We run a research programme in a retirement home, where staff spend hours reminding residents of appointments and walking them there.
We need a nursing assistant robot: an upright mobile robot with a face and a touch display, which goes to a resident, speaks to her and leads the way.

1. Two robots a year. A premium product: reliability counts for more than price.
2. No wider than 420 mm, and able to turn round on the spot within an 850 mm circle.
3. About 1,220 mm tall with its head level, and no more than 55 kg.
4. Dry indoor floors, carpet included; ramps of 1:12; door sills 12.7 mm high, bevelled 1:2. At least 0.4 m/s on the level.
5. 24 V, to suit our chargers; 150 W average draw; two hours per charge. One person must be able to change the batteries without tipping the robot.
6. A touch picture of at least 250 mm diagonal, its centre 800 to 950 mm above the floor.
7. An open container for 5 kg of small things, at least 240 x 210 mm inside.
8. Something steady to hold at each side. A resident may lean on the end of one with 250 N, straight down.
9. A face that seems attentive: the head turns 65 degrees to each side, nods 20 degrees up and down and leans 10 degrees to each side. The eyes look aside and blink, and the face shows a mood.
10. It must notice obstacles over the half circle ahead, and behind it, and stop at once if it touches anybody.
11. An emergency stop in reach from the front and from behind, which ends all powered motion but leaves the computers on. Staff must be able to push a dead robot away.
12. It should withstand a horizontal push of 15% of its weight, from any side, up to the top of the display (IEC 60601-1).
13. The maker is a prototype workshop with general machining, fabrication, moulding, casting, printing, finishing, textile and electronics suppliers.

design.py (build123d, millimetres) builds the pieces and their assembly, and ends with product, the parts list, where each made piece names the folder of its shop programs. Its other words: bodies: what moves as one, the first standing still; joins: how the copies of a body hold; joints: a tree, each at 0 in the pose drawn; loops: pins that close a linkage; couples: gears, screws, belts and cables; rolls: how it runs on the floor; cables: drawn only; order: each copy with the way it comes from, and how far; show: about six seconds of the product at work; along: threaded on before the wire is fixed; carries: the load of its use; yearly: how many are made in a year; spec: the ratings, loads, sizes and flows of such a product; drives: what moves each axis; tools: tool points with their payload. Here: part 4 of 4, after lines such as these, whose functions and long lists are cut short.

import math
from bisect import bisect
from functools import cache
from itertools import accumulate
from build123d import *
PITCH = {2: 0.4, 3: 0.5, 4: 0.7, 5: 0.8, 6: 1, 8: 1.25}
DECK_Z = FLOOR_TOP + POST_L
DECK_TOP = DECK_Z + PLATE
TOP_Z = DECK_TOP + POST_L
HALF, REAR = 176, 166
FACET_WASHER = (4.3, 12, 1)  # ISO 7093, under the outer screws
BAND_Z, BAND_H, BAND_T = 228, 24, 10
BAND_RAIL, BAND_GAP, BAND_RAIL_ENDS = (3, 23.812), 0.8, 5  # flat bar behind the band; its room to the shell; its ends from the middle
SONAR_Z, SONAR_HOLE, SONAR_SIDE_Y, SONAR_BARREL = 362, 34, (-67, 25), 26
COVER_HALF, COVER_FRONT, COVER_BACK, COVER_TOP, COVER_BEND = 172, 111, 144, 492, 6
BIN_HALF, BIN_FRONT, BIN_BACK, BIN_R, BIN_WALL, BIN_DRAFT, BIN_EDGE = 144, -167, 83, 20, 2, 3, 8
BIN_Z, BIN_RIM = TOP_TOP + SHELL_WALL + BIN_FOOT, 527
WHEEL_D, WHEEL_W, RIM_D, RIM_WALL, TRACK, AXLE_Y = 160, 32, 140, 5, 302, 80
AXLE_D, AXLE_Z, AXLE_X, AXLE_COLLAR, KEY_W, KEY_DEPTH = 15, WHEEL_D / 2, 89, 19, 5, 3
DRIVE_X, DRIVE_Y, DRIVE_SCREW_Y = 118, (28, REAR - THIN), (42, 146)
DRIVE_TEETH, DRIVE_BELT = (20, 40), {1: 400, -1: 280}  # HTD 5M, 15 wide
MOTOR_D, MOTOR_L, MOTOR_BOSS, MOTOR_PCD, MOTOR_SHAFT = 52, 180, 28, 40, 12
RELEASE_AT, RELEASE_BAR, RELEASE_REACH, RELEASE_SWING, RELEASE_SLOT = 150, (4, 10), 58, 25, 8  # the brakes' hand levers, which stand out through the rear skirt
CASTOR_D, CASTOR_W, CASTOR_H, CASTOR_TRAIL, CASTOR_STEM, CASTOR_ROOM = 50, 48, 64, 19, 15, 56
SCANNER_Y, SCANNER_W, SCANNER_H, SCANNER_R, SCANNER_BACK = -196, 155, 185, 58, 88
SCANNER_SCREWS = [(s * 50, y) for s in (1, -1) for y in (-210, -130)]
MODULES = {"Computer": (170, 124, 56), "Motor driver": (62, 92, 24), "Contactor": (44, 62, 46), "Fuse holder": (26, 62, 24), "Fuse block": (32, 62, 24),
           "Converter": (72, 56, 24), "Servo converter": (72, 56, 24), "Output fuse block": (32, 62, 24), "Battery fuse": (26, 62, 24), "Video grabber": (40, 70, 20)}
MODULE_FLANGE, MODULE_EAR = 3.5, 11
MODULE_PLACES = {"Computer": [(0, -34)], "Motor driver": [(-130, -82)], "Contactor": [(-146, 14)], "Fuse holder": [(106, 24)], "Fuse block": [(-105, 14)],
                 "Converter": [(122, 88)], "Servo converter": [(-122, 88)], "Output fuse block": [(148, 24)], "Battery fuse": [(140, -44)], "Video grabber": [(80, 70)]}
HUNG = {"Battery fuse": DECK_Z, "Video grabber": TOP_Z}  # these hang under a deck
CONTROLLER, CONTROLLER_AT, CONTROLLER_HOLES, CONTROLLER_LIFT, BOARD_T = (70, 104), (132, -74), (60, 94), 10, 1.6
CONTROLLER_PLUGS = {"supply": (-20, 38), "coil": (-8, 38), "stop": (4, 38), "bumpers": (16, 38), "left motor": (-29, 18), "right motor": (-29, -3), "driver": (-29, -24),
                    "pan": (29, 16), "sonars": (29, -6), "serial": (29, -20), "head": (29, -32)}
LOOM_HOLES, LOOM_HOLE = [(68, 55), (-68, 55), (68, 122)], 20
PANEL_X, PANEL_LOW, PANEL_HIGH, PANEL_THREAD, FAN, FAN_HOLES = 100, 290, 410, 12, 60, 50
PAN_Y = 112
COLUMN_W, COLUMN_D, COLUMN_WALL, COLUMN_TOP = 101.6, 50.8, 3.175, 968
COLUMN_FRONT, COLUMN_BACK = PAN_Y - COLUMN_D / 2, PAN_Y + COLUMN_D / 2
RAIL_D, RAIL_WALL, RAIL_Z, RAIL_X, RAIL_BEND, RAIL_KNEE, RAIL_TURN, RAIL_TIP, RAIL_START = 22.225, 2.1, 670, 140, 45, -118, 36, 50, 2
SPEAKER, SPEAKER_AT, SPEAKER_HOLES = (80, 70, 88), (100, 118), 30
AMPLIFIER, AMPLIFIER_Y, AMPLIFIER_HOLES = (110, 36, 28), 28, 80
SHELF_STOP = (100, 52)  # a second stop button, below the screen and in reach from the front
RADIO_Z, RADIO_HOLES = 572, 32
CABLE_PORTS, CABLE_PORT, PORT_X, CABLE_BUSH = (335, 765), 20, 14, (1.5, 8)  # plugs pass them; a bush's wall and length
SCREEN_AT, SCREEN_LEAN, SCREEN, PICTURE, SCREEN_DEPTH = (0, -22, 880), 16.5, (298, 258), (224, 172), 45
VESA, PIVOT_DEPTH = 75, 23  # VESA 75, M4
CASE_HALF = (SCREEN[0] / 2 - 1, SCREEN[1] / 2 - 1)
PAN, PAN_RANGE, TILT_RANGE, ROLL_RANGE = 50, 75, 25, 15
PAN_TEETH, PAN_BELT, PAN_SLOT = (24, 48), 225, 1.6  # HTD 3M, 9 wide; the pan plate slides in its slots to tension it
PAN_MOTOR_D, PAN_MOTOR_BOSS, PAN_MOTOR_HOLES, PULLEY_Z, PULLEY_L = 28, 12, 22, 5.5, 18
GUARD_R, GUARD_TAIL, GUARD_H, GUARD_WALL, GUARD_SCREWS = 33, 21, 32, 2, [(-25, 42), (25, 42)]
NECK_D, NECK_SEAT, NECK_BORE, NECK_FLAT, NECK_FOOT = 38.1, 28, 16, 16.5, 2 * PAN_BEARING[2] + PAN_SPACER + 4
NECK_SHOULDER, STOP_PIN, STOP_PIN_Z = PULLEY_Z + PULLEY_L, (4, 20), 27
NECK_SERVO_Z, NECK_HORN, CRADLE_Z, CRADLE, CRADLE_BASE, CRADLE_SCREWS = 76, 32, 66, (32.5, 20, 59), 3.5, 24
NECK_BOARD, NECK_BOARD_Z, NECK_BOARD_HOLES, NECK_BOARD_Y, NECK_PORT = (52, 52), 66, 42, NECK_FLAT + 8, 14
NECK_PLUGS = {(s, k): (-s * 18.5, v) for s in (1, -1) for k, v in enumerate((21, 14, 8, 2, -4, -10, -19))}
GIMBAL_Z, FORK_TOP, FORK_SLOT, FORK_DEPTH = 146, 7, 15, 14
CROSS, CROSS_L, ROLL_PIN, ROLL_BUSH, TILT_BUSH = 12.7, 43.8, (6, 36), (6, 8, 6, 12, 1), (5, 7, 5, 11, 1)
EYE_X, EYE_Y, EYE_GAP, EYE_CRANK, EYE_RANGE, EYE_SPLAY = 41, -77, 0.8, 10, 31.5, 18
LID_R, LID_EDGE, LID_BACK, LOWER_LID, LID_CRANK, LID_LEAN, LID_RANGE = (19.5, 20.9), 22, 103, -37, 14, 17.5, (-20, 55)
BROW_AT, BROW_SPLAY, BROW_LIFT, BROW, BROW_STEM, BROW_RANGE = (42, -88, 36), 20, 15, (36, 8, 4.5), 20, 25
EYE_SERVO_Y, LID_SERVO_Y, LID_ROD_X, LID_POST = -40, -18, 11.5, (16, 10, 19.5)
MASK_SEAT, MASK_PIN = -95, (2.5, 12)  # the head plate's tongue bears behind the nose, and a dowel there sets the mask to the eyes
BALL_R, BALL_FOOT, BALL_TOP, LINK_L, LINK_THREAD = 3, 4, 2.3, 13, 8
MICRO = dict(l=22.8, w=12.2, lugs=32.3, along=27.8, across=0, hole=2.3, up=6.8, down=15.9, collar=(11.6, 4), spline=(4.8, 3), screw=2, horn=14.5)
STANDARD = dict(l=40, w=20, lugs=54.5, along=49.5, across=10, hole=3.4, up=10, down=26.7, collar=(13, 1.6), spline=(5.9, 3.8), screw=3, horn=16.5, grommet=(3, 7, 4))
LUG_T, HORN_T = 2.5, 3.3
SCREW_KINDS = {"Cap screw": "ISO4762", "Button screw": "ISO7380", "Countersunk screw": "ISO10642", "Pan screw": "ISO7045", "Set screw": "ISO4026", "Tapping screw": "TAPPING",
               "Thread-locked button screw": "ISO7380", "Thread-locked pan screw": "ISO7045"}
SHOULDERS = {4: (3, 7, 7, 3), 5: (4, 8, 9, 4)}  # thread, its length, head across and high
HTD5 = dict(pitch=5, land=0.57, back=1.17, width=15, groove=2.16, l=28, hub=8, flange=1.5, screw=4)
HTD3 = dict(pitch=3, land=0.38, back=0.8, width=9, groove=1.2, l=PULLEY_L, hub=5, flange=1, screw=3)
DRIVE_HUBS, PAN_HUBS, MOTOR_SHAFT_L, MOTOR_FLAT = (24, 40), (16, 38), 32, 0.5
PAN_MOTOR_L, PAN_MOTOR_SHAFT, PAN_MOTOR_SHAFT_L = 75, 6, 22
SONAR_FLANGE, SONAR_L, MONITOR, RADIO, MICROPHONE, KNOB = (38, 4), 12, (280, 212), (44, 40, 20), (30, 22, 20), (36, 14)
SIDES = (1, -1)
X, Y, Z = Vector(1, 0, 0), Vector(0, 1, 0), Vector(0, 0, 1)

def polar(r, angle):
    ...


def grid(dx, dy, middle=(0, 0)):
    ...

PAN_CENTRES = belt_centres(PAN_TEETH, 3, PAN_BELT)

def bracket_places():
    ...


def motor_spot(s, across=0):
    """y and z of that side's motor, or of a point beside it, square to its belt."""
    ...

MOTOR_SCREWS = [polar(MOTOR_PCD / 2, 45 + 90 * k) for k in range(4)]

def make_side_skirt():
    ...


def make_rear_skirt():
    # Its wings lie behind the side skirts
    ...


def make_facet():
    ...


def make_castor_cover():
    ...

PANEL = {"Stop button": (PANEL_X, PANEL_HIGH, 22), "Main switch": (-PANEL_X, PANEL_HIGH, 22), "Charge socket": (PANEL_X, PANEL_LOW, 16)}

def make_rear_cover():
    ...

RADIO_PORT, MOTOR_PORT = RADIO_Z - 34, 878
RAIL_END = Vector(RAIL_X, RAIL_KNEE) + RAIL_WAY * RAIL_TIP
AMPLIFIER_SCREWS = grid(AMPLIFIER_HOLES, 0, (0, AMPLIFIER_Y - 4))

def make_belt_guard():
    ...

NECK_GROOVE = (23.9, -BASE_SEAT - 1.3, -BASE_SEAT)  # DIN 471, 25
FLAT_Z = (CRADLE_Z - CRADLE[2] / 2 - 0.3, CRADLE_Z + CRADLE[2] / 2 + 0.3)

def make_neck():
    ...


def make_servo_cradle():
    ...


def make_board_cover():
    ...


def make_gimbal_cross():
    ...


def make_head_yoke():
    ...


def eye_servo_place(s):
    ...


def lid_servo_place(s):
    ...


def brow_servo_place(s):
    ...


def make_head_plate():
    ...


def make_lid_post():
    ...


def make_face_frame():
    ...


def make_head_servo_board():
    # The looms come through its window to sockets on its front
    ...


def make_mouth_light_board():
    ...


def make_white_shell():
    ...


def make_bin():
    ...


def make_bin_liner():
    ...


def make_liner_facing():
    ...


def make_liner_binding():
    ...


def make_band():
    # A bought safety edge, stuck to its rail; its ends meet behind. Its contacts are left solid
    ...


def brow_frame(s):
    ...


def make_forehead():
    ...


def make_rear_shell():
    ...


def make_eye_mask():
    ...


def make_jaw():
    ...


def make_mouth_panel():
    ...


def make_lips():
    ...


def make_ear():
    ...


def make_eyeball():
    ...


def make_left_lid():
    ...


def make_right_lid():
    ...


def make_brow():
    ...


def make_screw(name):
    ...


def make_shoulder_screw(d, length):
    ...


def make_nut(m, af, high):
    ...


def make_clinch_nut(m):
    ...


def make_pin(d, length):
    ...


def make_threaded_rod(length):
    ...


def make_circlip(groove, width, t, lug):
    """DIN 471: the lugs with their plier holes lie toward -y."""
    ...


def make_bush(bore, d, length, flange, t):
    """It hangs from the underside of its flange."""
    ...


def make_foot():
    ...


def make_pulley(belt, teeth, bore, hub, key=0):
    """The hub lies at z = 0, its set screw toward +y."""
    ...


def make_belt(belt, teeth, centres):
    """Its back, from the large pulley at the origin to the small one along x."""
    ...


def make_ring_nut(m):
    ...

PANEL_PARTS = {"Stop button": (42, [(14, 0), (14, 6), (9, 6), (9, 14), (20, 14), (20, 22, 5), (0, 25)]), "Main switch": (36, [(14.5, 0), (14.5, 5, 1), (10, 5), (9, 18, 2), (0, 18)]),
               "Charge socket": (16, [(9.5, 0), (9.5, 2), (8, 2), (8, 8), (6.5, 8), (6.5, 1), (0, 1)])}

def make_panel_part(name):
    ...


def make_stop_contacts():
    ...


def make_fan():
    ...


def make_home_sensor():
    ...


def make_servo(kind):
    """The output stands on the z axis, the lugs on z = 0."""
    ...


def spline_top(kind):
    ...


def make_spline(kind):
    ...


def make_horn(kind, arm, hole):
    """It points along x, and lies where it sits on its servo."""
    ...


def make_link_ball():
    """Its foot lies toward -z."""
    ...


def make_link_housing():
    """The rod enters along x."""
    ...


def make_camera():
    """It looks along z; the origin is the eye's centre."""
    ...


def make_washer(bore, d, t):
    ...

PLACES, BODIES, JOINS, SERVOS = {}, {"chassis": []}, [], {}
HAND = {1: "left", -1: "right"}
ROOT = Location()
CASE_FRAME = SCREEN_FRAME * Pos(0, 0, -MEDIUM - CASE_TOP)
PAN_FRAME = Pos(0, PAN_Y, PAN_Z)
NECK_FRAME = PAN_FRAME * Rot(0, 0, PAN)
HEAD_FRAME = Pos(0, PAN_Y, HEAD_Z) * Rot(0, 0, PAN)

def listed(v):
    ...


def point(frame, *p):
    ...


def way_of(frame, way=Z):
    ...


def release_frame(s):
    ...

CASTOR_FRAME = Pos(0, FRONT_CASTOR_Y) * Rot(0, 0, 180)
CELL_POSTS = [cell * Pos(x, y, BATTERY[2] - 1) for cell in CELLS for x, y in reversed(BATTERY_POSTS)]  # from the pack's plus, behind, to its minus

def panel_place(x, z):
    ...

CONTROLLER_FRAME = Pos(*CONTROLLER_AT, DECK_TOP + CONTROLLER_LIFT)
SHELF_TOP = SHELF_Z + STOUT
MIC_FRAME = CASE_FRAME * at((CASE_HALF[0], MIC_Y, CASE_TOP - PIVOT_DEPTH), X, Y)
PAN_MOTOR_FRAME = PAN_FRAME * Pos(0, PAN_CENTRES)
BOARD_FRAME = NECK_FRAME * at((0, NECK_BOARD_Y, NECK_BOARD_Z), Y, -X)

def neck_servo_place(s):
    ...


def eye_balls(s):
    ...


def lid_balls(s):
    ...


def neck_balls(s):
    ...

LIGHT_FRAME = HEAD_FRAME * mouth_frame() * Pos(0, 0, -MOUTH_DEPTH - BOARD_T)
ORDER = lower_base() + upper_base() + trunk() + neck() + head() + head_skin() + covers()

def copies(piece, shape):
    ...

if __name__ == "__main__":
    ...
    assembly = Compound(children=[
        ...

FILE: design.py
        *copies("Pan motor pulley", make_pulley(HTD3, PAN_TEETH[0], PAN_MOTOR_SHAFT, PAN_HUBS[0])),  # Pan motor pulley
        *copies("Neck", make_neck()),  # Neck
        *copies("Neck pulley", make_pulley(HTD3, PAN_TEETH[1], NECK_SEAT, PAN_HUBS[1])),  # Neck pulley
        *copies("Stop pin", make_pin(*STOP_PIN)),  # Stop pin
        *copies("Neck circlip", make_circlip(NECK_GROOVE[0], 3, 1.2, 4.4)),  # Neck circlip
        *copies("Pan belt", make_belt(HTD3, PAN_TEETH, PAN_CENTRES)),  # Pan belt
        *copies("Belt guard", make_belt_guard()),  # Belt guard
        *copies("Home sensor", make_home_sensor()),  # Home sensor
        *copies("Servo cradle", make_servo_cradle()),  # Servo cradle
        *copies("Neck servo", make_servo(STANDARD)),  # Neck servo
        *copies("Neck servo spline", make_spline(STANDARD)),  # Neck servo spline
        *copies("Neck horn", make_horn(STANDARD, NECK_HORN, 2.2)),  # Neck horn
        *copies("Board spacer", make_washer(3.2, 6, NECK_BOARD_Y - NECK_FLAT)),  # Board spacer
        *copies("Head servo board", make_head_servo_board()),  # Head servo board
        *copies("Board cover", make_board_cover()),  # Board cover
        *copies("Gimbal cross", make_gimbal_cross()),  # Gimbal cross
        *copies("Roll bush", make_bush(*ROLL_BUSH)),  # Roll bush
        *copies("Roll pin", make_pin(*ROLL_PIN)),  # Roll pin
        *copies("Head plate", make_head_plate()),  # Head plate
        *copies("Mask pin", make_pin(*MASK_PIN)),  # Mask pin
        *copies("Head yoke", make_head_yoke()),  # Head yoke
        *copies("Tilt bush", make_bush(*TILT_BUSH)),  # Tilt bush
        *copies("Micro servo", make_servo(MICRO)),  # Micro servo
        *copies("Micro servo spline", make_spline(MICRO)),  # Micro servo spline
        *copies("Eye horn", make_horn(MICRO, EYE_CRANK, 2)),  # Eye horn
        *copies("Eyeball", make_eyeball()),  # Eyeball
        *copies("Camera", make_camera()),  # Camera
        *copies("Eye pivot", make_shoulder_screw(4, 6)),  # Eye pivot
        *copies("Rod M2x25", make_threaded_rod(25)),  # Rod M2x25
        *copies("Link housing", make_link_housing()),  # Link housing
        *copies("Link ball", make_link_ball()),  # Link ball
        *copies("Face frame", make_face_frame()),  # Face frame
        *copies("Lid post", make_lid_post()),  # Lid post
        *copies("Lid horn", make_horn(MICRO, LID_CRANK, 2)),  # Lid horn
        *copies("Rod M2x45", make_threaded_rod(45)),  # Rod M2x45
        *copies("Left lid", make_left_lid()),  # Left lid
        *copies("Lid pivot", make_shoulder_screw(4, 10)),  # Lid pivot
        *copies("Right lid", make_right_lid()),  # Right lid
        *copies("Tilt pivot", make_shoulder_screw(5, 10)),  # Tilt pivot
        *copies("Rod M2x60", make_threaded_rod(60)),  # Rod M2x60
        *copies("Nut M2", make_nut(2, 4, 1.6)),  # Nut M2
        *copies("Mouth panel", make_mouth_panel()),  # Mouth panel
        *copies("Lips", make_lips()),  # Lips
        *copies("Mouth light board", make_mouth_light_board()),  # Mouth light board
        *copies("Jaw", make_jaw()),  # Jaw
        *copies("Eye mask", make_eye_mask()),  # Eye mask
        *copies("Forehead", make_forehead()),  # Forehead
        *copies("Brow", make_brow()),  # Brow
        *copies("Rear shell", make_rear_shell()),  # Rear shell
        *copies("Ear", make_ear()),  # Ear
        *copies("Castor cover", make_castor_cover()),  # Castor cover
        *copies("Clinch nut M4", make_clinch_nut(4)),  # Clinch nut M4
        *copies("Facet", make_facet()),  # Facet
        *copies("Rear skirt", make_rear_skirt()),  # Rear skirt
        *copies("Side skirt", make_side_skirt()),  # Side skirt
        *copies("Large washer M4", make_washer(*FACET_WASHER)),  # Large washer M4
        *copies("Band", make_band()),  # Band
        *copies("White shell", make_white_shell()),  # White shell
        *copies("Rear cover", make_rear_cover()),  # Rear cover
        *copies("Stop button", make_panel_part("Stop button")),  # Stop button
        *copies("Stop contacts", make_stop_contacts()),  # Stop contacts
        *copies("Ring nut M22", make_ring_nut(22)),  # Ring nut M22
        *copies("Main switch", make_panel_part("Main switch")),  # Main switch
        *copies("Charge socket", make_panel_part("Charge socket")),  # Charge socket
        *copies("Ring nut M16", make_ring_nut(16)),  # Ring nut M16
        *copies("Fan", make_fan()),  # Fan
        *copies("Nut M4", make_nut(4, 7, 3.2)),  # Nut M4
        *copies("Bin", make_bin()),  # Bin
        *copies("Bin foot", make_foot()),  # Bin foot
        *copies("Bin liner", make_bin_liner()),  # Bin liner
        *copies("Liner facing", make_liner_facing()),  # Liner facing

        *copies("Liner binding", make_liner_binding()),  # Liner binding
        *copies("Button screw M3x10", make_screw("Button screw M3x10")),  # Button screw M3x10
        *copies("Button screw M3x20", make_screw("Button screw M3x20")),  # Button screw M3x20
        *copies("Button screw M3x25", make_screw("Button screw M3x25")),  # Button screw M3x25
        *copies("Button screw M3x6", make_screw("Button screw M3x6")),  # Button screw M3x6
        *copies("Button screw M3x8", make_screw("Button screw M3x8")),  # Button screw M3x8
        *copies("Button screw M4x10", make_screw("Button screw M4x10")),  # Button screw M4x10
        *copies("Button screw M4x20", make_screw("Button screw M4x20")),  # Button screw M4x20
        *copies("Button screw M4x6", make_screw("Button screw M4x6")),  # Button screw M4x6
        *copies("Button screw M4x8", make_screw("Button screw M4x8")),  # Button screw M4x8
        *copies("Button screw M5x10", make_screw("Button screw M5x10")),  # Button screw M5x10
        *copies("Button screw M5x12", make_screw("Button screw M5x12")),  # Button screw M5x12
        *copies("Button screw M5x16", make_screw("Button screw M5x16")),  # Button screw M5x16
        *copies("Button screw M6x60", make_screw("Button screw M6x60")),  # Button screw M6x60
        *copies("Cap screw M4x12", make_screw("Cap screw M4x12")),  # Cap screw M4x12
        *copies("Cap screw M5x16", make_screw("Cap screw M5x16")),  # Cap screw M5x16
        *copies("Cap screw M5x65", make_screw("Cap screw M5x65")),  # Cap screw M5x65
        *copies("Cap screw M6x100", make_screw("Cap screw M6x100")),  # Cap screw M6x100
        *copies("Cap screw M6x45", make_screw("Cap screw M6x45")),  # Cap screw M6x45
        *copies("Countersunk screw M3x10", make_screw("Countersunk screw M3x10")),  # Countersunk screw M3x10
        *copies("Countersunk screw M5x12", make_screw("Countersunk screw M5x12")),  # Countersunk screw M5x12
        *copies("Countersunk screw M5x16", make_screw("Countersunk screw M5x16")),  # Countersunk screw M5x16
        *copies("Pan screw M2x20", make_screw("Pan screw M2x20")),  # Pan screw M2x20
        *copies("Pan screw M2x6", make_screw("Pan screw M2x6")),  # Pan screw M2x6
        *copies("Set screw M3x5", make_screw("Set screw M3x5")),  # Set screw M3x5
        *copies("Set screw M4x12", make_screw("Set screw M4x12")),  # Set screw M4x12
        *copies("Set screw M4x6", make_screw("Set screw M4x6")),  # Set screw M4x6
        *copies("Tapping screw 2.2x13", make_screw("Tapping screw 2.2x13")),  # Tapping screw 2.2x13
        *copies("Tapping screw 2.2x6.5", make_screw("Tapping screw 2.2x6.5")),  # Tapping screw 2.2x6.5
        *copies("Tapping screw 2.2x9.5", make_screw("Tapping screw 2.2x9.5")),  # Tapping screw 2.2x9.5
        *copies("Tapping screw 2.9x13", make_screw("Tapping screw 2.9x13")),  # Tapping screw 2.9x13
        *copies("Tapping screw 2.9x9.5", make_screw("Tapping screw 2.9x9.5")),  # Tapping screw 2.9x9.5
        *copies("Thread-locked button screw M5x12", make_screw("Thread-locked button screw M5x12")),  # Thread-locked button screw M5x12
        *copies("Thread-locked pan screw M2x10", make_screw("Thread-locked pan screw M2x10")),  # Thread-locked pan screw M2x10
        *copies("Thread-locked pan screw M2x12", make_screw("Thread-locked pan screw M2x12")),  # Thread-locked pan screw M2x12
    ])

# ---------------------------------------------------------------- the product

PLATE_METAL, SHEET_METAL = "aluminium 6061-T6", "aluminium 5052-H32"
GREY, SILVER, CREAM, BLACK = "#8b8d92 paint", "#b4b7ba paint", "#ece8dc plastic", "#1b1c1e paint"
MADE = {
    (PLATE_METAL, "aluminium"): ["Floor plate", "Middle deck", "Top deck", "Post", "Scanner plate", "Drive plate", "Motor plate", "Bearing housing", "Wheel", "Column", "Column angle",
                                 "Column spacer", "Castor bridge", "Castor spacer", "Rail block", "Rail cap", "Shelf", "Bearing spacer", "Neck", "Gimbal cross", "Head yoke", "Head plate", "Lid post"],
    (PLATE_METAL, BLACK): ["Neck base", "Pan plate", "Servo cradle"],
    (SHEET_METAL, "aluminium"): ["Sonar bracket", "Battery tray", "Battery clamp", "Battery stop", "Band rail", "Facet"],
    (SHEET_METAL, GREY): ["Side skirt", "Rear skirt"],
    (SHEET_METAL, "#7b8190 paint"): ["Castor cover"],
    (SHEET_METAL, "#ece8dc paint"): ["Rear cover"],
    (SHEET_METAL, BLACK): ["Bezel", "Screen case", "Screen yoke"],
    ("steel C45", "blackened steel"): ["Axle"],
    ("stainless steel 304", "stainless steel"): ["Rail"],
    ("acetal (POM)", "black plastic"): ["Skid"],
    ("foam", "black foam"): ["Battery pad"],
    ("fabric", "#8f9196 fabric"): ["Bin liner", "Liner facing", "Liner binding"],
    ("ABS", CREAM): ["White shell"],
    ("ABS", "#5d5c48 plastic"): ["Bin"],
    ("PA12", "white plastic"): ["Face frame"],
    ("PA12", "#ece8dc paint"): ["Ear"],
    ("PA12", GREY): ["Board cover"],
    ("PA12", BLACK): ["Belt guard", "Brow"],
    ("PA12", SILVER): ["Forehead", "Rear shell", "Eye mask", "Jaw", "Mouth panel", "Left lid", "Right lid"],
    ("PA12", "#efe6c0 paint"): ["Eyeball"],
    ("resin", "#e2402c plastic"): ["Lips"],
    ("FR4", "green plastic"): ["Base controller", "Head servo board", "Mouth light board"],
}


def thread(m, start, way, length, male=False, pitch=None):
    return {"male": male, "d": m, "pitch": pitch or PITCH[m], "from": listed(Vector(start)), "to": listed(Vector(start) + way * length)}


def unit(name, material, finish, grams, *threads, **more):
    return {"bought": name, "material": material, "finish": finish, "grams": grams, **({"threads": list(threads)} if threads else {}), **more}


def taps(m, spots, z, way, length):
    return [thread(m, (x, y, z), way, length) for x, y in spots]


def pulley_unit(belt, teeth, bore, hub, grams):
    name = f"timing pulley HTD {belt['pitch']}M, {teeth} teeth, {belt['width']} mm belt, bore {bore}"
    return unit(name, "aluminium", "aluminium", grams, thread(belt["screw"], (0, hub / 2, belt["hub"] / 2), -Y, (hub - bore) / 2))


def shoulder_unit(d, length, grams):
    m, long = SHOULDERS[d][:2]
    return unit(f"socket shoulder screw, {d} mm by {length} long, thread M{m} with a thread lock patch", "steel", "blackened steel", grams, thread(m, (0, 0, -length), -Z, long, True))


def bush_unit(size, grams):
    return unit("sintered bronze bush, flanged, {} x {} x {}".format(*size), "sintered bronze", "bronze", grams)


def panel_unit(name, text, finish, grams):
    return unit(text, "PA6", finish, grams, thread(PANEL[name][2], (0, 0, 0), -Z, PANEL_THREAD, True, 1))


def nut_unit(name, m):
    return unit(name, "brass", "nickel", 5, thread(m, (0, 0, 0), Z, 4, pitch=1))


DRIVE_MOTOR = "planetary gear motor 52 mm, 24 V 70 W, 25:1, 4 N m at 120 rpm, keyed shaft, with 500-line encoder and 0.4 N m spring brake with a latching hand release"
PAN_MOTOR = "planetary gear motor 28 mm, 24 V 4 W, 100:1, with encoder"
CASTOR = "twin castor with 50 mm wheels and an M8 stem, 50 kg"
SCANNER = "laser range scanner, 180 degrees, 24 V 20 W"
TOUCH_MONITOR = "open-frame touch monitor 12 inch, 12 V 20 W, VESA 75"
MICRO_SERVO, NECK_SERVO = "hobby servo micro 13 g, metal gears, 0.18 N m, 6 V", "hobby servo standard 60 g, metal gears, 2 N m, 6 V"
BALL_LINK = "ball link M2, 6 mm ball"
STOP_BUTTON = "emergency stop button 22 mm, latching, normally closed, 24 V 6 A"
BOUGHT = {
    **{name: {"bought": f"{SCREW_KINDS[name.rsplit(' ', 1)[0]]} {name.rsplit(' ', 1)[1]}", "finish": "zinc steel"} for name in PLACES if name.rsplit(" ", 1)[0] in SCREW_KINDS},
    **{name: {"bought": standard} for name, standard in {
        "Nut M2": "ISO4032 M2", "Nut M4": "ISO4032 M4", "Jam nut M8": "ISO4035 M8", "Lock nut M5": "ISO7040 M5", "Clinch nut M3": "CLINCH M3", "Clinch nut M4": "CLINCH M4", "Clinch nut M6": "CLINCH M6", "Washer M4": "ISO7089 M4", "Washer M5": "ISO7089 M5", "Washer M6": "ISO7089 M6",
        "Stop pin": "ISO2338 4x20", "Mask pin": "ISO2338 2.5x12", "Roll pin": "ISO2338 6x36", "Rod M2x25": "ROD M2x25", "Rod M2x45": "ROD M2x45", "Rod M2x60": "ROD M2x60", "Bin foot": "FOOT 10x3",
        "Wheel bearing inner ring": "BEARING 6202", "Wheel bearing outer ring": "BEARING 6202", "Pan bearing inner ring": "BEARING 6805", "Pan bearing outer ring": "BEARING 6805"}.items()},
    "Castor mount": unit(CASTOR, "steel", "zinc steel", 25, thread(8, Z * CASTOR_H, Z, CASTOR_STEM, True)),
    "Castor hood": unit(CASTOR, "PA6", "black plastic", 30),
    "Castor wheels": unit(CASTOR, "PA6", "black plastic", 50),
    "Roll bush": bush_unit(ROLL_BUSH, 1.3),
    "Tilt bush": bush_unit(TILT_BUSH, 1),
    "Axle circlip": unit("shaft circlip DIN 471 15 x 1, groove 14.3 x 1.1", "spring steel", "blackened spring steel", 0.7, flexible=True),
    "Neck circlip": unit("shaft circlip DIN 471 25 x 1.2, groove 23.9 x 1.3", "spring steel", "blackened spring steel", 1.9, flexible=True),
    "Axle shim": unit("shim washer DIN 988 15 x 21 x 1", "steel", "steel", 1.3),
    "End washer": unit("large washer 5.3 x 25 x 1.5", "steel", "zinc steel", 5.5),
    "Large washer M4": unit("large washer ISO 7093 M4, 4.3 x 12 x 1", "steel", "zinc steel", 0.8),
    "Pulley key": unit("parallel key DIN6885 A 5 x 5 x 20, steel C45", "steel C45", "steel", 3.7),
    "Wheel key": unit("parallel key DIN6885 A 5 x 5 x 12, steel C45", "steel C45", "steel", 2.1),
    "Band": unit("safety edge, self-adhesive soft rubber D-profile 24 x 10, with a normally closed contact chain for each of two zones, 30 V 1 A, made to length", "rubber EPDM", "black rubber", 330, flexible=True),
    "Cable bush": unit("nylon snap-in cable bush for a 20 mm hole, bore 17, 3.2 mm panel", "PA6", "black plastic", 0.9, flexible=True),
    "Deck bush": unit("nylon snap-in cable bush for a 20 mm hole, bore 17, 4.8 mm panel", "PA6", "black plastic", 0.9, flexible=True),
    "Toothed washer": unit("external-tooth lock washer 6.4 x 34 x 1.6, hardened", "spring steel", "zinc steel", 9),
    "Tyre": unit("solid rubber tyre 160 x 32 for a rim of 140", "rubber", "black rubber", 190),
    "Axle pulley": pulley_unit(HTD5, DRIVE_TEETH[1], AXLE_D, DRIVE_HUBS[1], 172),
    "Motor pulley": pulley_unit(HTD5, DRIVE_TEETH[0], MOTOR_SHAFT, DRIVE_HUBS[0], 40),
    "Neck pulley": pulley_unit(HTD3, PAN_TEETH[1], NECK_SEAT, PAN_HUBS[1], 41),
    "Pan motor pulley": pulley_unit(HTD3, PAN_TEETH[0], PAN_MOTOR_SHAFT, PAN_HUBS[0], 14),
    **{f"{HAND[s].title()} drive belt": unit(f"timing belt round-tooth 5 mm, 15 wide, endless, {length} long, {length // 5} teeth", "rubber", "black rubber", round(length / 19), flexible=True)
       for s, length in DRIVE_BELT.items()},
    "Pan belt": unit("timing belt round-tooth 3 mm, 9 wide, endless, 225 long, 75 teeth", "rubber", "black rubber", 4.4, flexible=True),
    "Drive motor": unit(DRIVE_MOTOR, "steel", "black paint", 1650, *taps(4, MOTOR_SCREWS, 0, -Z, 10)),
    "Drive motor shaft": unit(DRIVE_MOTOR, "steel", "steel", 40),
    "Brake lever": unit(DRIVE_MOTOR, "steel", "#c0281e paint", 28),
    "Pan motor": unit(PAN_MOTOR, "steel", "steel", 170, *taps(3, grid(PAN_MOTOR_HOLES, 0), 0, -Z, 7.5)),
    "Pan motor shaft": unit(PAN_MOTOR, "steel", "steel", 7),
    "Motor spacer": unit("aluminium spacer 6.4 x 12 x 30", "aluminium", "aluminium", 6.5),
    "Board spacer": unit("nylon spacer 3.2 x 6 x 8", "PA6", "white plastic", 0.2),
    "Board standoff": unit("hexagon standoff M3 x 10, brass", "brass", "brass", 1.6, thread(3, (0, 0, 0), Z, CONTROLLER_LIFT)),
    "Bezel standoff": unit("hexagon standoff M4 x 45, brass", "brass", "nickel", 11, thread(4, (0, 0, 0), Z, SCREEN_DEPTH)),
    "Battery": unit("sealed lead-acid battery 12 V 18 Ah", "ABS", "dark grey plastic", 6000),
    "Terminal boot": unit("insulating boot for a battery's flag terminal", "rubber", "black rubber", 1.2),
    "Battery fuse": unit("maxi blade fuse holder with a 40 A fuse and covered terminals", "PA6", "black plastic", 45),
    "Scanner": unit(SCANNER, "aluminium", "#173447 paint", 4300, *taps(5, [(x, y - SCANNER_Y) for x, y in SCANNER_SCREWS], 0, Z, 12)),
    "Scanner window": unit(SCANNER, "PC", "#101418 plastic", 200),
    "Computer": unit("fanless industrial computer with RS-232, USB and Ethernet ports, 12 V 30 W", "aluminium", "black anodised aluminium", 1400),
    "Video grabber": unit("two-channel composite video frame grabber, USB 5 V", "ABS", "black plastic", 45),
    "Motor driver": unit("dual H-bridge motor driver, 24 V, 2 x 10 A", "aluminium", "black anodised aluminium", 170),
    "Contactor": unit("DC contactor, two poles, 24 V coil 2 W, 40 A", "PA6", "black plastic", 150),
    "Fuse holder": unit("fuse holder, two ways, with 30 A and 5 A fuses and terminal studs", "PA6", "black plastic", 50),
    "Fuse block": unit("blade fuse block, four ways and a negative bus, with 7.5 A, 5 A, 3 A and 3 A fuses", "PA6", "black plastic", 60),
    "Output fuse block": unit("blade fuse block, four ways and a negative bus, with 7.5 A, 5 A and 1 A fuses", "PA6", "black plastic", 60),
    "Converter": unit("DC-DC converter 24 V to 12 V, 10 A, current limited", "aluminium", "aluminium", 190),
    "Servo converter": unit("DC-DC converter 24 V to 6 V, 12 A, current limited", "aluminium", "aluminium", 190),
    "Sonar": unit("ultrasonic range sensor, 5 V, M26 barrel", "brass", "#6b5a3a plastic", 22, thread(SONAR_BARREL, (0, 0, 0), -Z, SONAR_L, True, 1)),
    "Sonar nut": nut_unit("ring nut M26 x 1", SONAR_BARREL),
    "Ring nut M22": nut_unit("ring nut M22 x 1", 22),
    "Ring nut M16": nut_unit("ring nut M16 x 1", 16),
    "Stop button": panel_unit("Stop button", STOP_BUTTON, "#c0281e plastic", 35),
    "Stop contacts": unit(STOP_BUTTON, "PA6", "black plastic", 20),
    "Main switch": panel_unit("Main switch", "rotary battery switch 22 mm, 32 V 50 A", "black plastic", 45),
    "Charge socket": panel_unit("Charge socket", "keyed circular socket 16 mm, 2 poles, 5 A, with a contact that the plug opens", "nickel", 12),
    "Fan": unit("fan 60 x 15, 12 V 1.5 W", "PBT-GF30", "black plastic", 40),
    "Loudspeaker": unit("boxed loudspeaker 8 ohm 5 W", "ABS", "black plastic", 380, *taps(4, grid(0, SPEAKER_HOLES), 0, Z, 10)),
    "Amplifier": unit("stereo amplifier 12 V, 2 x 5 W", "aluminium", "black anodised aluminium", 130, *taps(4, [(x, y - AMPLIFIER_Y) for x, y in AMPLIFIER_SCREWS], 0, Z, 10)),
    "Wireless adapter": unit("wireless network adapter with aerial, USB 5 V", "ABS", "#2f3a55 plastic", 50),
    "Microphone": unit("boxed electret microphone, 5 V", "ABS", "#b79b6c plastic", 20),
    "Monitor": unit(TOUCH_MONITOR, "steel", "zinc steel", 1900, *taps(4, grid(VESA, VESA), 0, Z, 9)),
    "Touch panel": unit(TOUCH_MONITOR, "glass", "#4a566e plastic", 330),
    "Monitor frame": unit(TOUCH_MONITOR, "ABS", "#232526 plastic", 55),
    "Pivot knob": unit("lobed knob 36, M6 x 10", "aluminium", "chrome", 30, thread(6, (0, 0, 0), -Z, 10, True)),
    "Home sensor": unit("back-biased Hall sensor, 5 V", "PA6", "black plastic", 0.5),
    "Neck servo": unit(NECK_SERVO, "ABS", "black plastic", 58),
    "Neck servo spline": unit(NECK_SERVO, "brass", "brass", 2, thread(3, Z * spline_top(STANDARD), -Z, 7)),
    "Micro servo": unit(MICRO_SERVO, "ABS", "black plastic", 12),
    "Micro servo spline": unit(MICRO_SERVO, "brass", "brass", 1, thread(2, Z * spline_top(MICRO), -Z, 7)),
    "Neck horn": unit("servo horn 32 mm, spline 5.9", "aluminium", "#c8402a anodised aluminium", 3),
    "Eye horn": unit("servo horn 10 mm, spline 4.8", "aluminium", "aluminium", 1, thread(2, (EYE_CRANK, 0, MICRO["horn"]), -Z, HORN_T)),
    "Lid horn": unit("servo horn 14 mm, spline 4.8", "aluminium", "aluminium", 1.2, thread(2, (LID_CRANK, 0, MICRO["horn"]), -Z, HORN_T)),
    "Link ball": unit(BALL_LINK, "brass", "brass", 0.8),
    "Link housing": unit(BALL_LINK, "PA6", "black plastic", 0.2, thread(2, X * LINK_L, -X, LINK_THREAD)),
    "Camera": unit("colour board camera, 12 mm barrel, 5 V", "aluminium", "#0c0c0e plastic", 4),
    "Eye pivot": shoulder_unit(4, 6, 1.8),
    "Lid pivot": shoulder_unit(4, 10, 2.2),
    "Tilt pivot": shoulder_unit(5, 10, 4),
}


def hinge(name, on, frame, axis=Z, span=None, moves=None, **more):
    return {"name": name, "type": "hinge", "on": on, "moves": moves or name, "at": point(frame, 0, 0, 0), "axis": way_of(frame, axis), **({"range": list(span)} if span else {}), **more}


def pin(between, frame, **more):
    return {"between": between, "at": point(frame, 0, 0, 0), "axis": way_of(frame), **more}


def motor_drive(joint, by, rated, peak, speed, **more):
    return {"joint": joint, "by": by, "rated": rated, "peak": peak, "speed": speed, **more}


GIMBAL = NECK_FRAME * Pos(0, 0, GIMBAL_Z)
JOINTS = [
    hinge("front castor", "chassis", CASTOR_FRAME * Pos(0, 0, CASTOR_H)),
    hinge("front castor wheels", "front castor", CASTOR_FRAME * Pos(0, CASTOR_TRAIL, CASTOR_D / 2), X),
    hinge("pan", "chassis", PAN_FRAME, Z, (-PAN_RANGE - PAN, PAN_RANGE - PAN), "neck"),
    hinge("pan rotor", "chassis", PAN_MOTOR_FRAME),
    hinge("head roll", "neck", GIMBAL, Y, (-ROLL_RANGE, ROLL_RANGE), "cross"),
    hinge("tilt", "cross", GIMBAL, X, (-TILT_RANGE, TILT_RANGE), "head"),
]
LOOPS, COUPLES = [], [{"follows": "pan rotor", "drive": "pan", "between": ["Pan motor pulley-1", "Neck pulley-1"], "belt": "Pan belt-1"}]
DRIVES = [motor_drive("pan", ["Pan motor-1", "Pan motor shaft-1"], 0.8, 2, 92),
          motor_drive("tilt", SERVOS["left neck horn"], 1.5, 3.8, 74, **{"with": "head roll"}),
          motor_drive("head roll", SERVOS["right neck horn"], 2, 5.5, 74, **{"with": "tilt"})]
for k, s in enumerate((-1, 1), 1):
    side, eye = HAND[s], HEAD_FRAME * Pos(s * EYE_X, EYE_Y)
    brow_span = (-BROW_RANGE + s * BROW_LIFT, BROW_RANGE + s * BROW_LIFT)
    JOINTS += [
        hinge(f"{side} wheel", "chassis", Pos(s * TRACK / 2, AXLE_Y, AXLE_Z), X),
        hinge(f"{side} rotor", "chassis", Pos(s * DRIVE_X, *motor_spot(s)), X),
        hinge(f"{side} brake lever", "chassis", release_frame(s), -Z, (0, RELEASE_SWING), holds_by=[f"Brake lever-{k}", f"Drive motor-{k}"]),
        hinge(f"{side} neck horn", "neck", neck_servo_place(s)),
        {**hinge(f"{side} neck rod", f"{side} neck horn", neck_balls(s)[0]), "type": "ball"},
        hinge(f"{side} eye", "head", eye, Z, (-EYE_RANGE, EYE_RANGE)),
        hinge(f"{side} eye horn", "head", HEAD_FRAME * eye_servo_place(s)),
        hinge(f"{side} eye rod", f"{side} eye horn", eye_balls(s)[0]),  # ball links that stay in one plane, as on the lid
        hinge(f"{side} lid", "head", eye, X, LID_RANGE),
        hinge(f"{side} lid horn", "head", HEAD_FRAME * lid_servo_place(s)),
        hinge(f"{side} lid rod", f"{side} lid horn", lid_balls(s)[0]),
        hinge(f"{side} brow", "head", HEAD_FRAME * brow_frame(s), Z, brow_span),
    ]
    LOOPS += [pin([f"{side} neck rod", "head"], neck_balls(s)[1], type="ball"), pin([f"{side} eye rod", f"{side} eye"], eye_balls(s)[1]), pin([f"{side} lid rod", f"{side} lid"], lid_balls(s)[1])]
    COUPLES += [{"follows": f"{side} rotor", "drive": f"{side} wheel", "between": [f"Motor pulley-{k}", f"Axle pulley-{k}"], "belt": f"{side.title()} drive belt-1"}]
    DRIVES += [motor_drive(f"{side} wheel", [f"Drive motor-{k}", f"Drive motor shaft-{k}"], 5, 10, 360, brake=True), motor_drive(f"{side} eye", SERVOS[f"{side} eye horn"], 0.06, 0.15, 180),
               motor_drive(f"{side} lid", SERVOS[f"{side} lid horn"], 0.06, 0.15, 300), motor_drive(f"{side} brow", SERVOS[f"{side} brow"], 0.06, 0.15, 180)]


def mark(p, way=None, body="chassis", frame=ROOT):
    """A point of a cable on a body; at an end, way points out of the terminal."""
    return body, Vector(point(frame, *p)), way and Vector(way_of(frame, way))


def cable(d, colour, *route):
    marks = [m if isinstance(m[0], str) else mark(m) for m in route]
    spots = [p for _, p, _ in marks]
    ways = [marks[0][2], *[given or ((p - a).normalized() + (b - p).normalized()).normalized() for a, b, (_, p, given) in zip(spots, spots[2:], marks[1:])], -marks[-1][2]]
    return {"d": d, "finish": f"{colour} rubber", "through": [[body, listed(p), listed(way)] for (body, p, _), way in zip(marks, ways)]}


def battery_post(k):
    return mark((0, 0, 0), Z, frame=CELL_POSTS[k])


def terminal(name, x, y):
    """On top of a unit of the middle deck, from its middle."""
    u, v = MODULE_PLACES[name][0]
    return mark((u + x, v + y, DECK_TOP + MODULES[name][2]), Z)


def hung_terminal(name, s, y):
    """On a side of a unit that hangs under a deck."""
    (u, v), (w, _, h) = MODULE_PLACES[name][0], MODULES[name]
    return mark((u + s * w / 2, v + y, HUNG[name] - 0.6 * h), X * s)


def computer_port(upper, s, y):
    return mark((s * (MODULES["Computer"][0] / 2 - MODULE_EAR), y, TOP_Z - 42 if upper else DECK_TOP + 42), X * s)


def plug(name):
    return mark((*CONTROLLER_PLUGS[name], BOARD_T), Z, frame=CONTROLLER_FRAME)


def panel_terminal(name, dx=0):
    x, z, _ = PANEL[name]
    return mark((x + dx, COVER_BACK - PANEL_PARTS[name][0], z), -Y)


def motor_terminal(s, x, lean):
    (y, z), (v, w) = motor_spot(s), polar(1, 90 + lean)
    return mark((x, y + v * MOTOR_D / 2, z + w * MOTOR_D / 2), Vector(0, v, w))


def through_deck(k, x, y, way=1):
    """Up or down through a bush of the middle deck, beside its middle."""
    return [mark((LOOM_HOLES[k][0] + x, LOOM_HOLES[k][1] + y, z), Z * way) for z in (DECK_Z - 3, DECK_TOP + 3)[::way]]


def up_column(s, port, lane, top):
    """In at that side's lower port, beside its middle, and up a lane between the bolts."""
    x, z, y = s * PORT_X + port[0], CABLE_PORTS[0] + port[1], lane[1]
    return mark((x, COLUMN_FRONT - 5, z), Y), mark((x, COLUMN_FRONT + 7, z), Y), mark((x, y, z + y - COLUMN_FRONT - 4), Z), mark((*lane, 408), Z), mark((*lane, top), Z)


def on_neck(*p, way=None):
    return mark(p, way, "neck", NECK_FRAME)


def on_head(*p, way=None):
    return mark(p, way, "head", HEAD_FRAME)


def neck_loom(s, outer, row, beside=0):
    """Up the neck's bore, out through its port and the board's window, and round into a socket on that side."""
    x, lane, z = s * 2.2, 2.2 if outer else -2.2, NECK_BOARD_Z
    u, v = NECK_PLUGS[s, row]
    bow = on_neck((x - u) / 2 + beside, NECK_BOARD_Y + 28, z + (lane + v) / 2)
    rise = [mark((x, PAN_Y - lane, COLUMN_TOP - 50), Z), on_neck(x, -2.2 - lane, z - 16, way=Z)]
    return *rise, on_neck(x, NECK_FLAT - 3, z + lane, way=Y), on_neck(x, NECK_BOARD_Y + 15, z + lane, way=Y), bow, mark((u - beside, v, BOARD_T), Z, "neck", BOARD_FRAME)


def head_lead(s, k, *route):
    """From a plug of the head servo board out through its cover; all but the first go on to the head in a slack bow."""
    u, v = NECK_PLUGS[s, k]
    bend = 7.5 + 2.5 * k
    x, y = -u, NECK_BOARD_Y + BOARD_T + bend
    start = [mark((u, v, BOARD_T), Z, "neck", BOARD_FRAME), on_neck(x, y, NECK_BOARD_Z + v + bend, way=Z), on_neck(x, y, FLAT_Z[1] + 1, way=Z)]
    return cable(2.5, "black", *start, *([on_neck(x + s * (3 - k), y + 20 - 2 * k, 118)] if k else []), *route)


def sonar_tap(place, s):
    return mark((s * SONAR_BARREL / 2, 0, -9), X * s, frame=place)


def sonar_bus(vias):
    """Leads from each sonar to the next, between their nearest sides."""
    out = [[sonar_tap(p, s) for s in SIDES] for p in SONAR_RING]
    ends = [min(((a, b) for a in u for b in v), key=lambda e: (e[0][1] - e[1][1]).length) for u, v in zip(out, out[1:])]
    return [cable(2.5, "grey", a, *vias.get(k, []), b) for k, (a, b) in enumerate(ends)]


SERVO_LEAD_Z = NECK_SERVO_Z + (STANDARD["w"] + STANDARD["grommet"][0]) / 2  # a neck servo's lead turns aside in the cradle's relief
SONAR_RING = [*[bracket_places()[k] for k in (3, 4)], *[panel_place(s * PANEL_X, SONAR_Z) for s in SIDES], *[bracket_places()[k] for k in (6, 5, 2, 0, 1)]]

# Supply rails and what they feed
# 24 V, 30 A: two batteries in series by a 40 A fuse, which is pulled before they are changed. Plus -> main fuse -> main switch -> first pole of the contactor, and
#   the fuse block; minus -> the fuse block's negative bus. The charge socket: plus by its own 5 A fuse ahead of the switch, minus to that bus
#   first pole of the contactor: motor driver, 2 x 10 A -> the two drive motors, 6 A each at peak torque
#   fuse block: converter 7.5 A; scanner and base controller 3 A each; 5 A -> second pole of the contactor -> servo converter
# Stop loop, 2 A, from the base controller: both stop buttons and the charge socket's contact in series feed the contactor's coil, the two brakes, 0.3 A each, and
#   the pan motor's bridge, 0.9 A. So either button cuts all eleven drives and closes the brakes; the levers in the rear skirt release those without any supply
# The band's two zones, front and rear, are inputs of the base controller: it brakes, and then drives only away from the zone that is pressed
# 5 V, 1 A: base controller -> three encoders, home sensor, nine sonars on one bus; with a serial line -> the head servo board -> the two cameras.
#   PWM and direction -> motor driver; RS-232 -> lower computer; the cameras' video -> grabber -> upper computer
# 12 V, 10 A: converter -> output fuse block: lower computer 5 A; fan 1 A; upper computer 7.5 A, and by way of it monitor, amplifier -> loudspeakers and
#   microphone, wireless adapter
# 6 V, 12 A: servo converter, by two cores of 1.5 mm2 -> head servo board, with a resettable fuse for each lead -> two neck servos, 2.5 A each at stall, six micro
#   servos, 0.7 A each, and the mouth lights: 9.3 A in all. The board's processor has a diode and a reservoir of its own
# Red and black cables that are listed in pairs, and those of batteries, main switch and contactor, are single cores; each other holds all the cores of its unit
CABLES = [
    cable(4, "red", battery_post(1), (92, -41, 221), hung_terminal("Battery fuse", -1, 12)),
    cable(4, "red", battery_post(2), (92, -68, 221), hung_terminal("Battery fuse", -1, -12)),
    cable(4, "red", battery_post(0), (75, 21, 219), (71, 38, 219), *through_deck(0, 1, -4.5), (74, 42, 272), (90, 26, 286), terminal("Fuse holder", 0, -10)),
    cable(4, "black", battery_post(3), (64, -108, 221), (10, -45, 221), (-54, 38, 219), *through_deck(1, -1, -4.5), (-70, 46, 272), (-80, 38, 286), terminal("Fuse block", 11, 16)),
    cable(4, "red", terminal("Fuse holder", 0, 12), (94, 42, 335), (50, 44, 366), (-30, 48, 370), (-84, 66, 400), panel_terminal("Main switch", 4)),
    cable(4, "red", panel_terminal("Main switch", -4), (-118, 62, 385), (-140, 32, 325), terminal("Contactor", 0, 14)),
    cable(4, "red", terminal("Contactor", 9, 14), (-124, 29, 300), mark((-111, 30, 285), -Z), terminal("Fuse block", -6, 16)),
    cable(3, "red", panel_terminal("Charge socket", 3), (106, 78, 298), (110, 42, 290), terminal("Fuse holder", 7, 2)),
    cable(3, "black", panel_terminal("Charge socket", -3), (90, 96, 292), (56, 70, 296), (-44, 66, 297), (-80, 34, 304), (-91, 23, 290), terminal("Fuse block", 11, 8)),
    cable(4, "red", terminal("Contactor", 0, -14), (-142, -26, 306), terminal("Motor driver", -6, 27)),
    cable(4, "black", terminal("Fuse block", 11, -16), (-108, -30, 290), terminal("Motor driver", 8, 27)),
    cable(3, "red", terminal("Fuse block", -11, 4), mark((-117, 18, 290), Z), (-138, 18, 312), terminal("Contactor", -13, 5)),
    cable(3, "red", terminal("Contactor", -13, -8), (-163, 22, 316), (-158, 62, 300), terminal("Servo converter", -28, -8)),
    cable(3, "black", terminal("Fuse block", 11, 1), (-100, 22, 312), (-122, 60, 304), terminal("Servo converter", -14, -8)),
    cable(4, "black", terminal("Fuse block", 0, 6), (-100, 26, 300), (-84, 54, 312), (-48, 72, 306), (58, 74, 305), (88, 78, 294), terminal("Converter", -21, -8)),
    cable(3, "black", terminal("Fuse block", -10, -14), (-112, -25, 326), (-60, -70, 338), mark((-40, SCANNER_Y + SCANNER_BACK, 340), Y)),
    cable(3, "black", terminal("Fuse block", 0, -8), (-80, 4, 308), (70, -20, 312), (104, -32, 290), plug("supply")),
    cable(2.5, "grey", terminal("Contactor", 15, -10), (-100, -4, 318), (70, -28, 320), (114, -34, 296), plug("coil")),
    cable(3, "grey", panel_terminal("Stop button", 4), (114, 50, 385), (134, -20, 315), plug("stop")),
    cable(2.5, "grey", panel_terminal("Stop button", 0), (92, 84, 386), (84, 96, 328), (95, 110, 300), panel_terminal("Charge socket")),
    cable(3, "grey", panel_terminal("Stop button", -4), (80, 74, 392), (40, 58, 358), *up_column(1, (3.5, 4), (9, 104), 505), mark((COLUMN_W / 2 - 9, PAN_Y - 3, RADIO_PORT - 2), X),
          mark((COLUMN_W / 2 + 6, PAN_Y - 3, RADIO_PORT - 2), X), (90, 94, 546), (104, 66, 606), mark((*SHELF_STOP, SHELF_TOP - PANEL_PARTS["Stop button"][0]), -Z)),
    cable(5, "black", terminal("Motor driver", 22, 22), (-98, -42, 286), (-84, 10, 280), (-75, 48, 268), *through_deck(1, -3, 3, -1), (-58, 68, 208), motor_terminal(1, -48, 90)),
    cable(5, "black", terminal("Motor driver", 22, 6), (-85, -58, 304), (0, 5, 303), (52, 44, 300), *through_deck(0, -3.5, 2, -1), (54, 62, 155), motor_terminal(-1, 48, 90)),
    cable(4, "grey", motor_terminal(1, -38, 90), (-52, 64, 206), *through_deck(1, 3.5, 2), (-40, 48, 278), (52, 44, 282), (88, 14, 304), (100, -42, 286), plug("left motor")),
    cable(4, "grey", motor_terminal(-1, 56, 90), (65, 64, 155), *through_deck(0, 3, 3.5), (78, 48, 296), (92, 0, 316), (96, -58, 298), plug("right motor")),
    cable(3, "grey", terminal("Motor driver", 22, -14), (-80, -92, 304), (75, -96, 304), plug("driver")),
    cable(3, "grey", plug("serial"), (135, -88, 290), (100, -86, 284), computer_port(0, 1, -86)),
    cable(4, "grey", mark((40, SCANNER_Y + SCANNER_BACK, 340), Y), (70, -75, 336), (100, -66, 308), computer_port(0, 1, -66)),
    cable(4, "blue", computer_port(0, -1, -80), (-100, -78, 318), (-100, -78, 365), computer_port(1, -1, -80)),
    cable(4, "black", terminal("Converter", 28, -8), (150, 58, 288), terminal("Output fuse block", 2, 14)),
    cable(4, "black", terminal("Output fuse block", -8, -14), (122, 2, 284), (96, -4, 281), computer_port(0, 1, -4)),
    cable(4, "black", terminal("Output fuse block", 8, -14), (146, 6, 330), (112, 6, 384), computer_port(1, 1, 8)),
    cable(2.5, "black", terminal("Output fuse block", -8, 4), (128, 44, 312), (70, 78, 316), (-66, 78, 316), (-104, 108, 340), mark((-PANEL_X - 12, COVER_BACK - 9, PANEL_LOW + FAN / 2), Z)),
    cable(3, "black", hung_terminal("Video grabber", 1, -14), (114, 40, 416), (108, 22, 400), computer_port(1, 1, 20)),
    cable(2.5, "grey", plug("sonars"), (152, -98, 300), (152, -104, 345), sonar_tap(SONAR_RING[0], -1)),
    *sonar_bus({1: [(145, 100, 360)], 2: [mark((s * 56, 140, SONAR_Z), -X) for s in SIDES], 3: [(-145, 100, 360)], 6: [(-105, -208, 362), (-58, -246, 362)], 7: [(58, -246, 362), (105, -208, 362)]}),
    cable(2.5, "grey", mark((2.5, REAR + BAND_GAP + BAND_RAIL[0], BAND_Z + 3), -Y), (14, 150, 230), (54, 128, 226.5), *through_deck(2, 0, 0), (72, 112, 276), (100, 66, 322), (138, -10, 300), plug("bumpers")),
    # up the column; the monitor's loom hangs in a loop under the screen
    cable(6, "white", computer_port(1, -1, -20), (-98, -4, 372), (-60, 28, 340), *up_column(-1, (-3, -3), (-8, 126), 725), mark((-2.5, COLUMN_FRONT, CABLE_PORTS[1] + 2.5), -Y), (-28, 25, 748), (-42, -12, 700),
          (-28, -22, 652), (15, -28, 642), (40, -42, 690), mark((32, -CASE_HALF[1], 24), Y, frame=CASE_FRAME), mark((32, -MONITOR[1] / 2, 24), -Y, frame=CASE_FRAME)),
    cable(4, "black", computer_port(1, -1, -40), (-104, -14, 376), (-60, 34, 350), *up_column(-1, (-3, 4), (-8, 106), 735), mark((0.5, COLUMN_FRONT, CABLE_PORTS[1] - 3), -Y), (-6, 50, 750),
          mark((-10, AMPLIFIER_Y + 10, SHELF_TOP + AMPLIFIER[2]), Z)),
    *[cable(3, "black", mark((s * AMPLIFIER[0] / 2, AMPLIFIER_Y, SHELF_TOP + 14), X * s), (s * 74, 44, 703), mark((s * 75, SPEAKER_AT[1] - SPEAKER[1] / 2, SHELF_TOP + 8), -Y)) for s in SIDES],
    cable(2.5, "black", mark((0, -MICROPHONE[1] / 2, 10), -Y, frame=MIC_FRAME), (135, 68, 935), (95, 50, 850), (50, 38, 765), mark((40, AMPLIFIER_Y + 8, SHELF_TOP + AMPLIFIER[2]), Z)),
    cable(3, "blue", computer_port(1, 1, -20), (98, -4, 374), (60, 32, 348), *up_column(1, (5, 0), (9, 114), 505), mark((COLUMN_W / 2 - 9, PAN_Y + 3, RADIO_PORT + 1), X),
          mark((COLUMN_W / 2 + 12, PAN_Y + 3, RADIO_PORT + 1), X), (86, 117, 542), (93, 121, 553), mark((COLUMN_W / 2 + RADIO[2], PAN_Y + 9, RADIO_Z - 9), X)),
    cable(4, "grey", plug("pan"), (145, -30, 315), (70, 40, 328), *up_column(1, (1, -4.5), (6, 122), 860), mark((0, COLUMN_BACK - 5, MOTOR_PORT), Y), mark((0, 156, MOTOR_PORT), Y),
          mark((0, 0, -PAN_MOTOR_L), -Z, frame=PAN_MOTOR_FRAME)),
    cable(2, "grey", mark((0, GUARD_R - 4, GUARD_H - 0.5), Y, frame=PAN_FRAME), mark((0, PAN_CENTRES + GUARD_TAIL - 2, STOP_PIN_Z), Y, frame=PAN_FRAME), (0, 204, 985), (0, 200, 925),
          mark((0, PAN_MOTOR_D / 2, 8 - PAN_MOTOR_L), Y, frame=PAN_MOTOR_FRAME)),
    cable(3, "red", terminal("Servo converter", 28, -8), (-84, 66, 312), (-40, 56, 331), *up_column(-1, (4, 2), (-2.2, 109.8), 700), *neck_loom(-1, True, 6, 2)),
    cable(3, "black", terminal("Servo converter", 14, -8), (-94, 62, 314), (-40, 50, 326), *up_column(-1, (4, -3), (-2.2, 114.2), 700), *neck_loom(-1, False, 6, -2)),
    cable(2.5, "grey", plug("head"), (150, -84, 318), (100, 0, 338), (40, 52, 336), *up_column(1, (-4.5, -1.5), (2.2, 114.2), 700), *neck_loom(1, False, 6)),
    cable(3, "black", hung_terminal("Video grabber", -1, -14), (44, 50, 410), (22, 46, 362), *up_column(1, (-2.5, 4), (2.2, 109.8), 700), *neck_loom(1, True, 5)),
    head_lead(-1, 5, on_head(-20, 44, -46), on_head(-28, 15, -43), on_head(-27, -20, -41), on_head(-12, -56, -36), mark((0, 0, 0), -Z, "head", LIGHT_FRAME)),
]
for s in SIDES:
    brow, eye = HEAD_FRAME * brow_servo_place(s), HEAD_FRAME * Pos(s * EYE_X, EYE_Y)
    CABLES += [
        head_lead(s, 0, on_neck(s * 27, 33, 106, way=X * s), on_neck(s * 37, 26, 98), on_neck(s * 32.5, 13, SERVO_LEAD_Z + 0.5),
                  on_neck(s * 27, STANDARD["grommet"][1] / 2, SERVO_LEAD_Z, way=Vector(*polar(1, 90 - s * 30)))),
        head_lead(s, 1, on_head(s * 26, 42, -45), on_head(s * 34, 15, -40), on_head(s * 39, -8, -36), on_head(s * EYE_X, EYE_SERVO_Y + MICRO["l"] - MICRO["w"] / 2, -34, way=Y)),
        head_lead(s, 2, on_head(s * 16, 46, -25), on_head(s * 22, 30, -3), on_head(s * 28, LID_SERVO_Y + MICRO["l"] - MICRO["w"] / 2, 0, way=Y)),
        head_lead(s, 3, on_head(s * 13, 48, -23), on_head(s * 14, 28, 12), on_head(s * 15, -18, 34), mark((-5, 0, -MICRO["down"]), -Z, "head", brow)),
        head_lead(s, 4, on_head(s * 10, 50, -21), on_head(s * 26, 30, 8), on_head(s * 44, -10, 12), on_head(s * 46, -48, 8), mark((0, -4.6, 0), Y, f"{HAND[s]} eye", eye)),
    ]

product = {
    "name": "Pearl, nursing assistant robot",
    "yearly": 2,
    "pieces": {**{name: {"folder": name.lower().replace(" ", "_"), "material": material, "finish": finish} for (material, finish), names in MADE.items() for name in names}, **BOUGHT},
    "bodies": BODIES,
    "joins": JOINS,
    "joints": JOINTS,
    "loops": LOOPS,
    "couples": COUPLES,
    "drives": DRIVES,
    "rolls": {"along": [0, -1, 0], "wheels": [["right wheel", "Tyre-1"], ["left wheel", "Tyre-2"], ["front castor wheels", "Castor wheels-1"]]},
    "tools": [{"on": "Bin-1", "at": [0, (BIN_FRONT + BIN_BACK) / 2, BIN_Z + BIN_WALL], "payload_kg": 5}],
    "carries": [{"on": ["Bin-1"], "newtons": 50}],
    "cables": CABLES,
    "order": ORDER,
    "show": [
        {"move": {"roll": 400, "pan": -PAN}, "seconds": 2},
        {"move": {"left lid": 50, "right lid": 50}, "seconds": 0.3},
        {"move": {"left lid": -15, "right lid": -15, "left brow": 25, "right brow": -25}, "seconds": 0.4},
        {"light": True, "move": {"tilt": 18}, "seconds": 0.8},
        {"move": {"tilt": -8, "head roll": 10, "left eye": -25, "right eye": -25, "pan": -100}, "seconds": 1.2},
        {"move": {"tilt": 0, "head roll": 0, "left eye": 20, "right eye": 20, "pan": 0, "left brow": 0, "right brow": 0, "left lid": 0, "right lid": 0}, "seconds": 1.5},
    ],
    "spec": {"size": [None, None, 1220], "grams": 50000, "volts": 24, "watts": 150, "run_hours": 2,
             "loads": [{"on": "Rail-1", "newtons": 250, "way": [0, 0, -1], "at": listed(RAIL_END + Z * RAIL_Z)}]},  # a resident leans on a rail
}
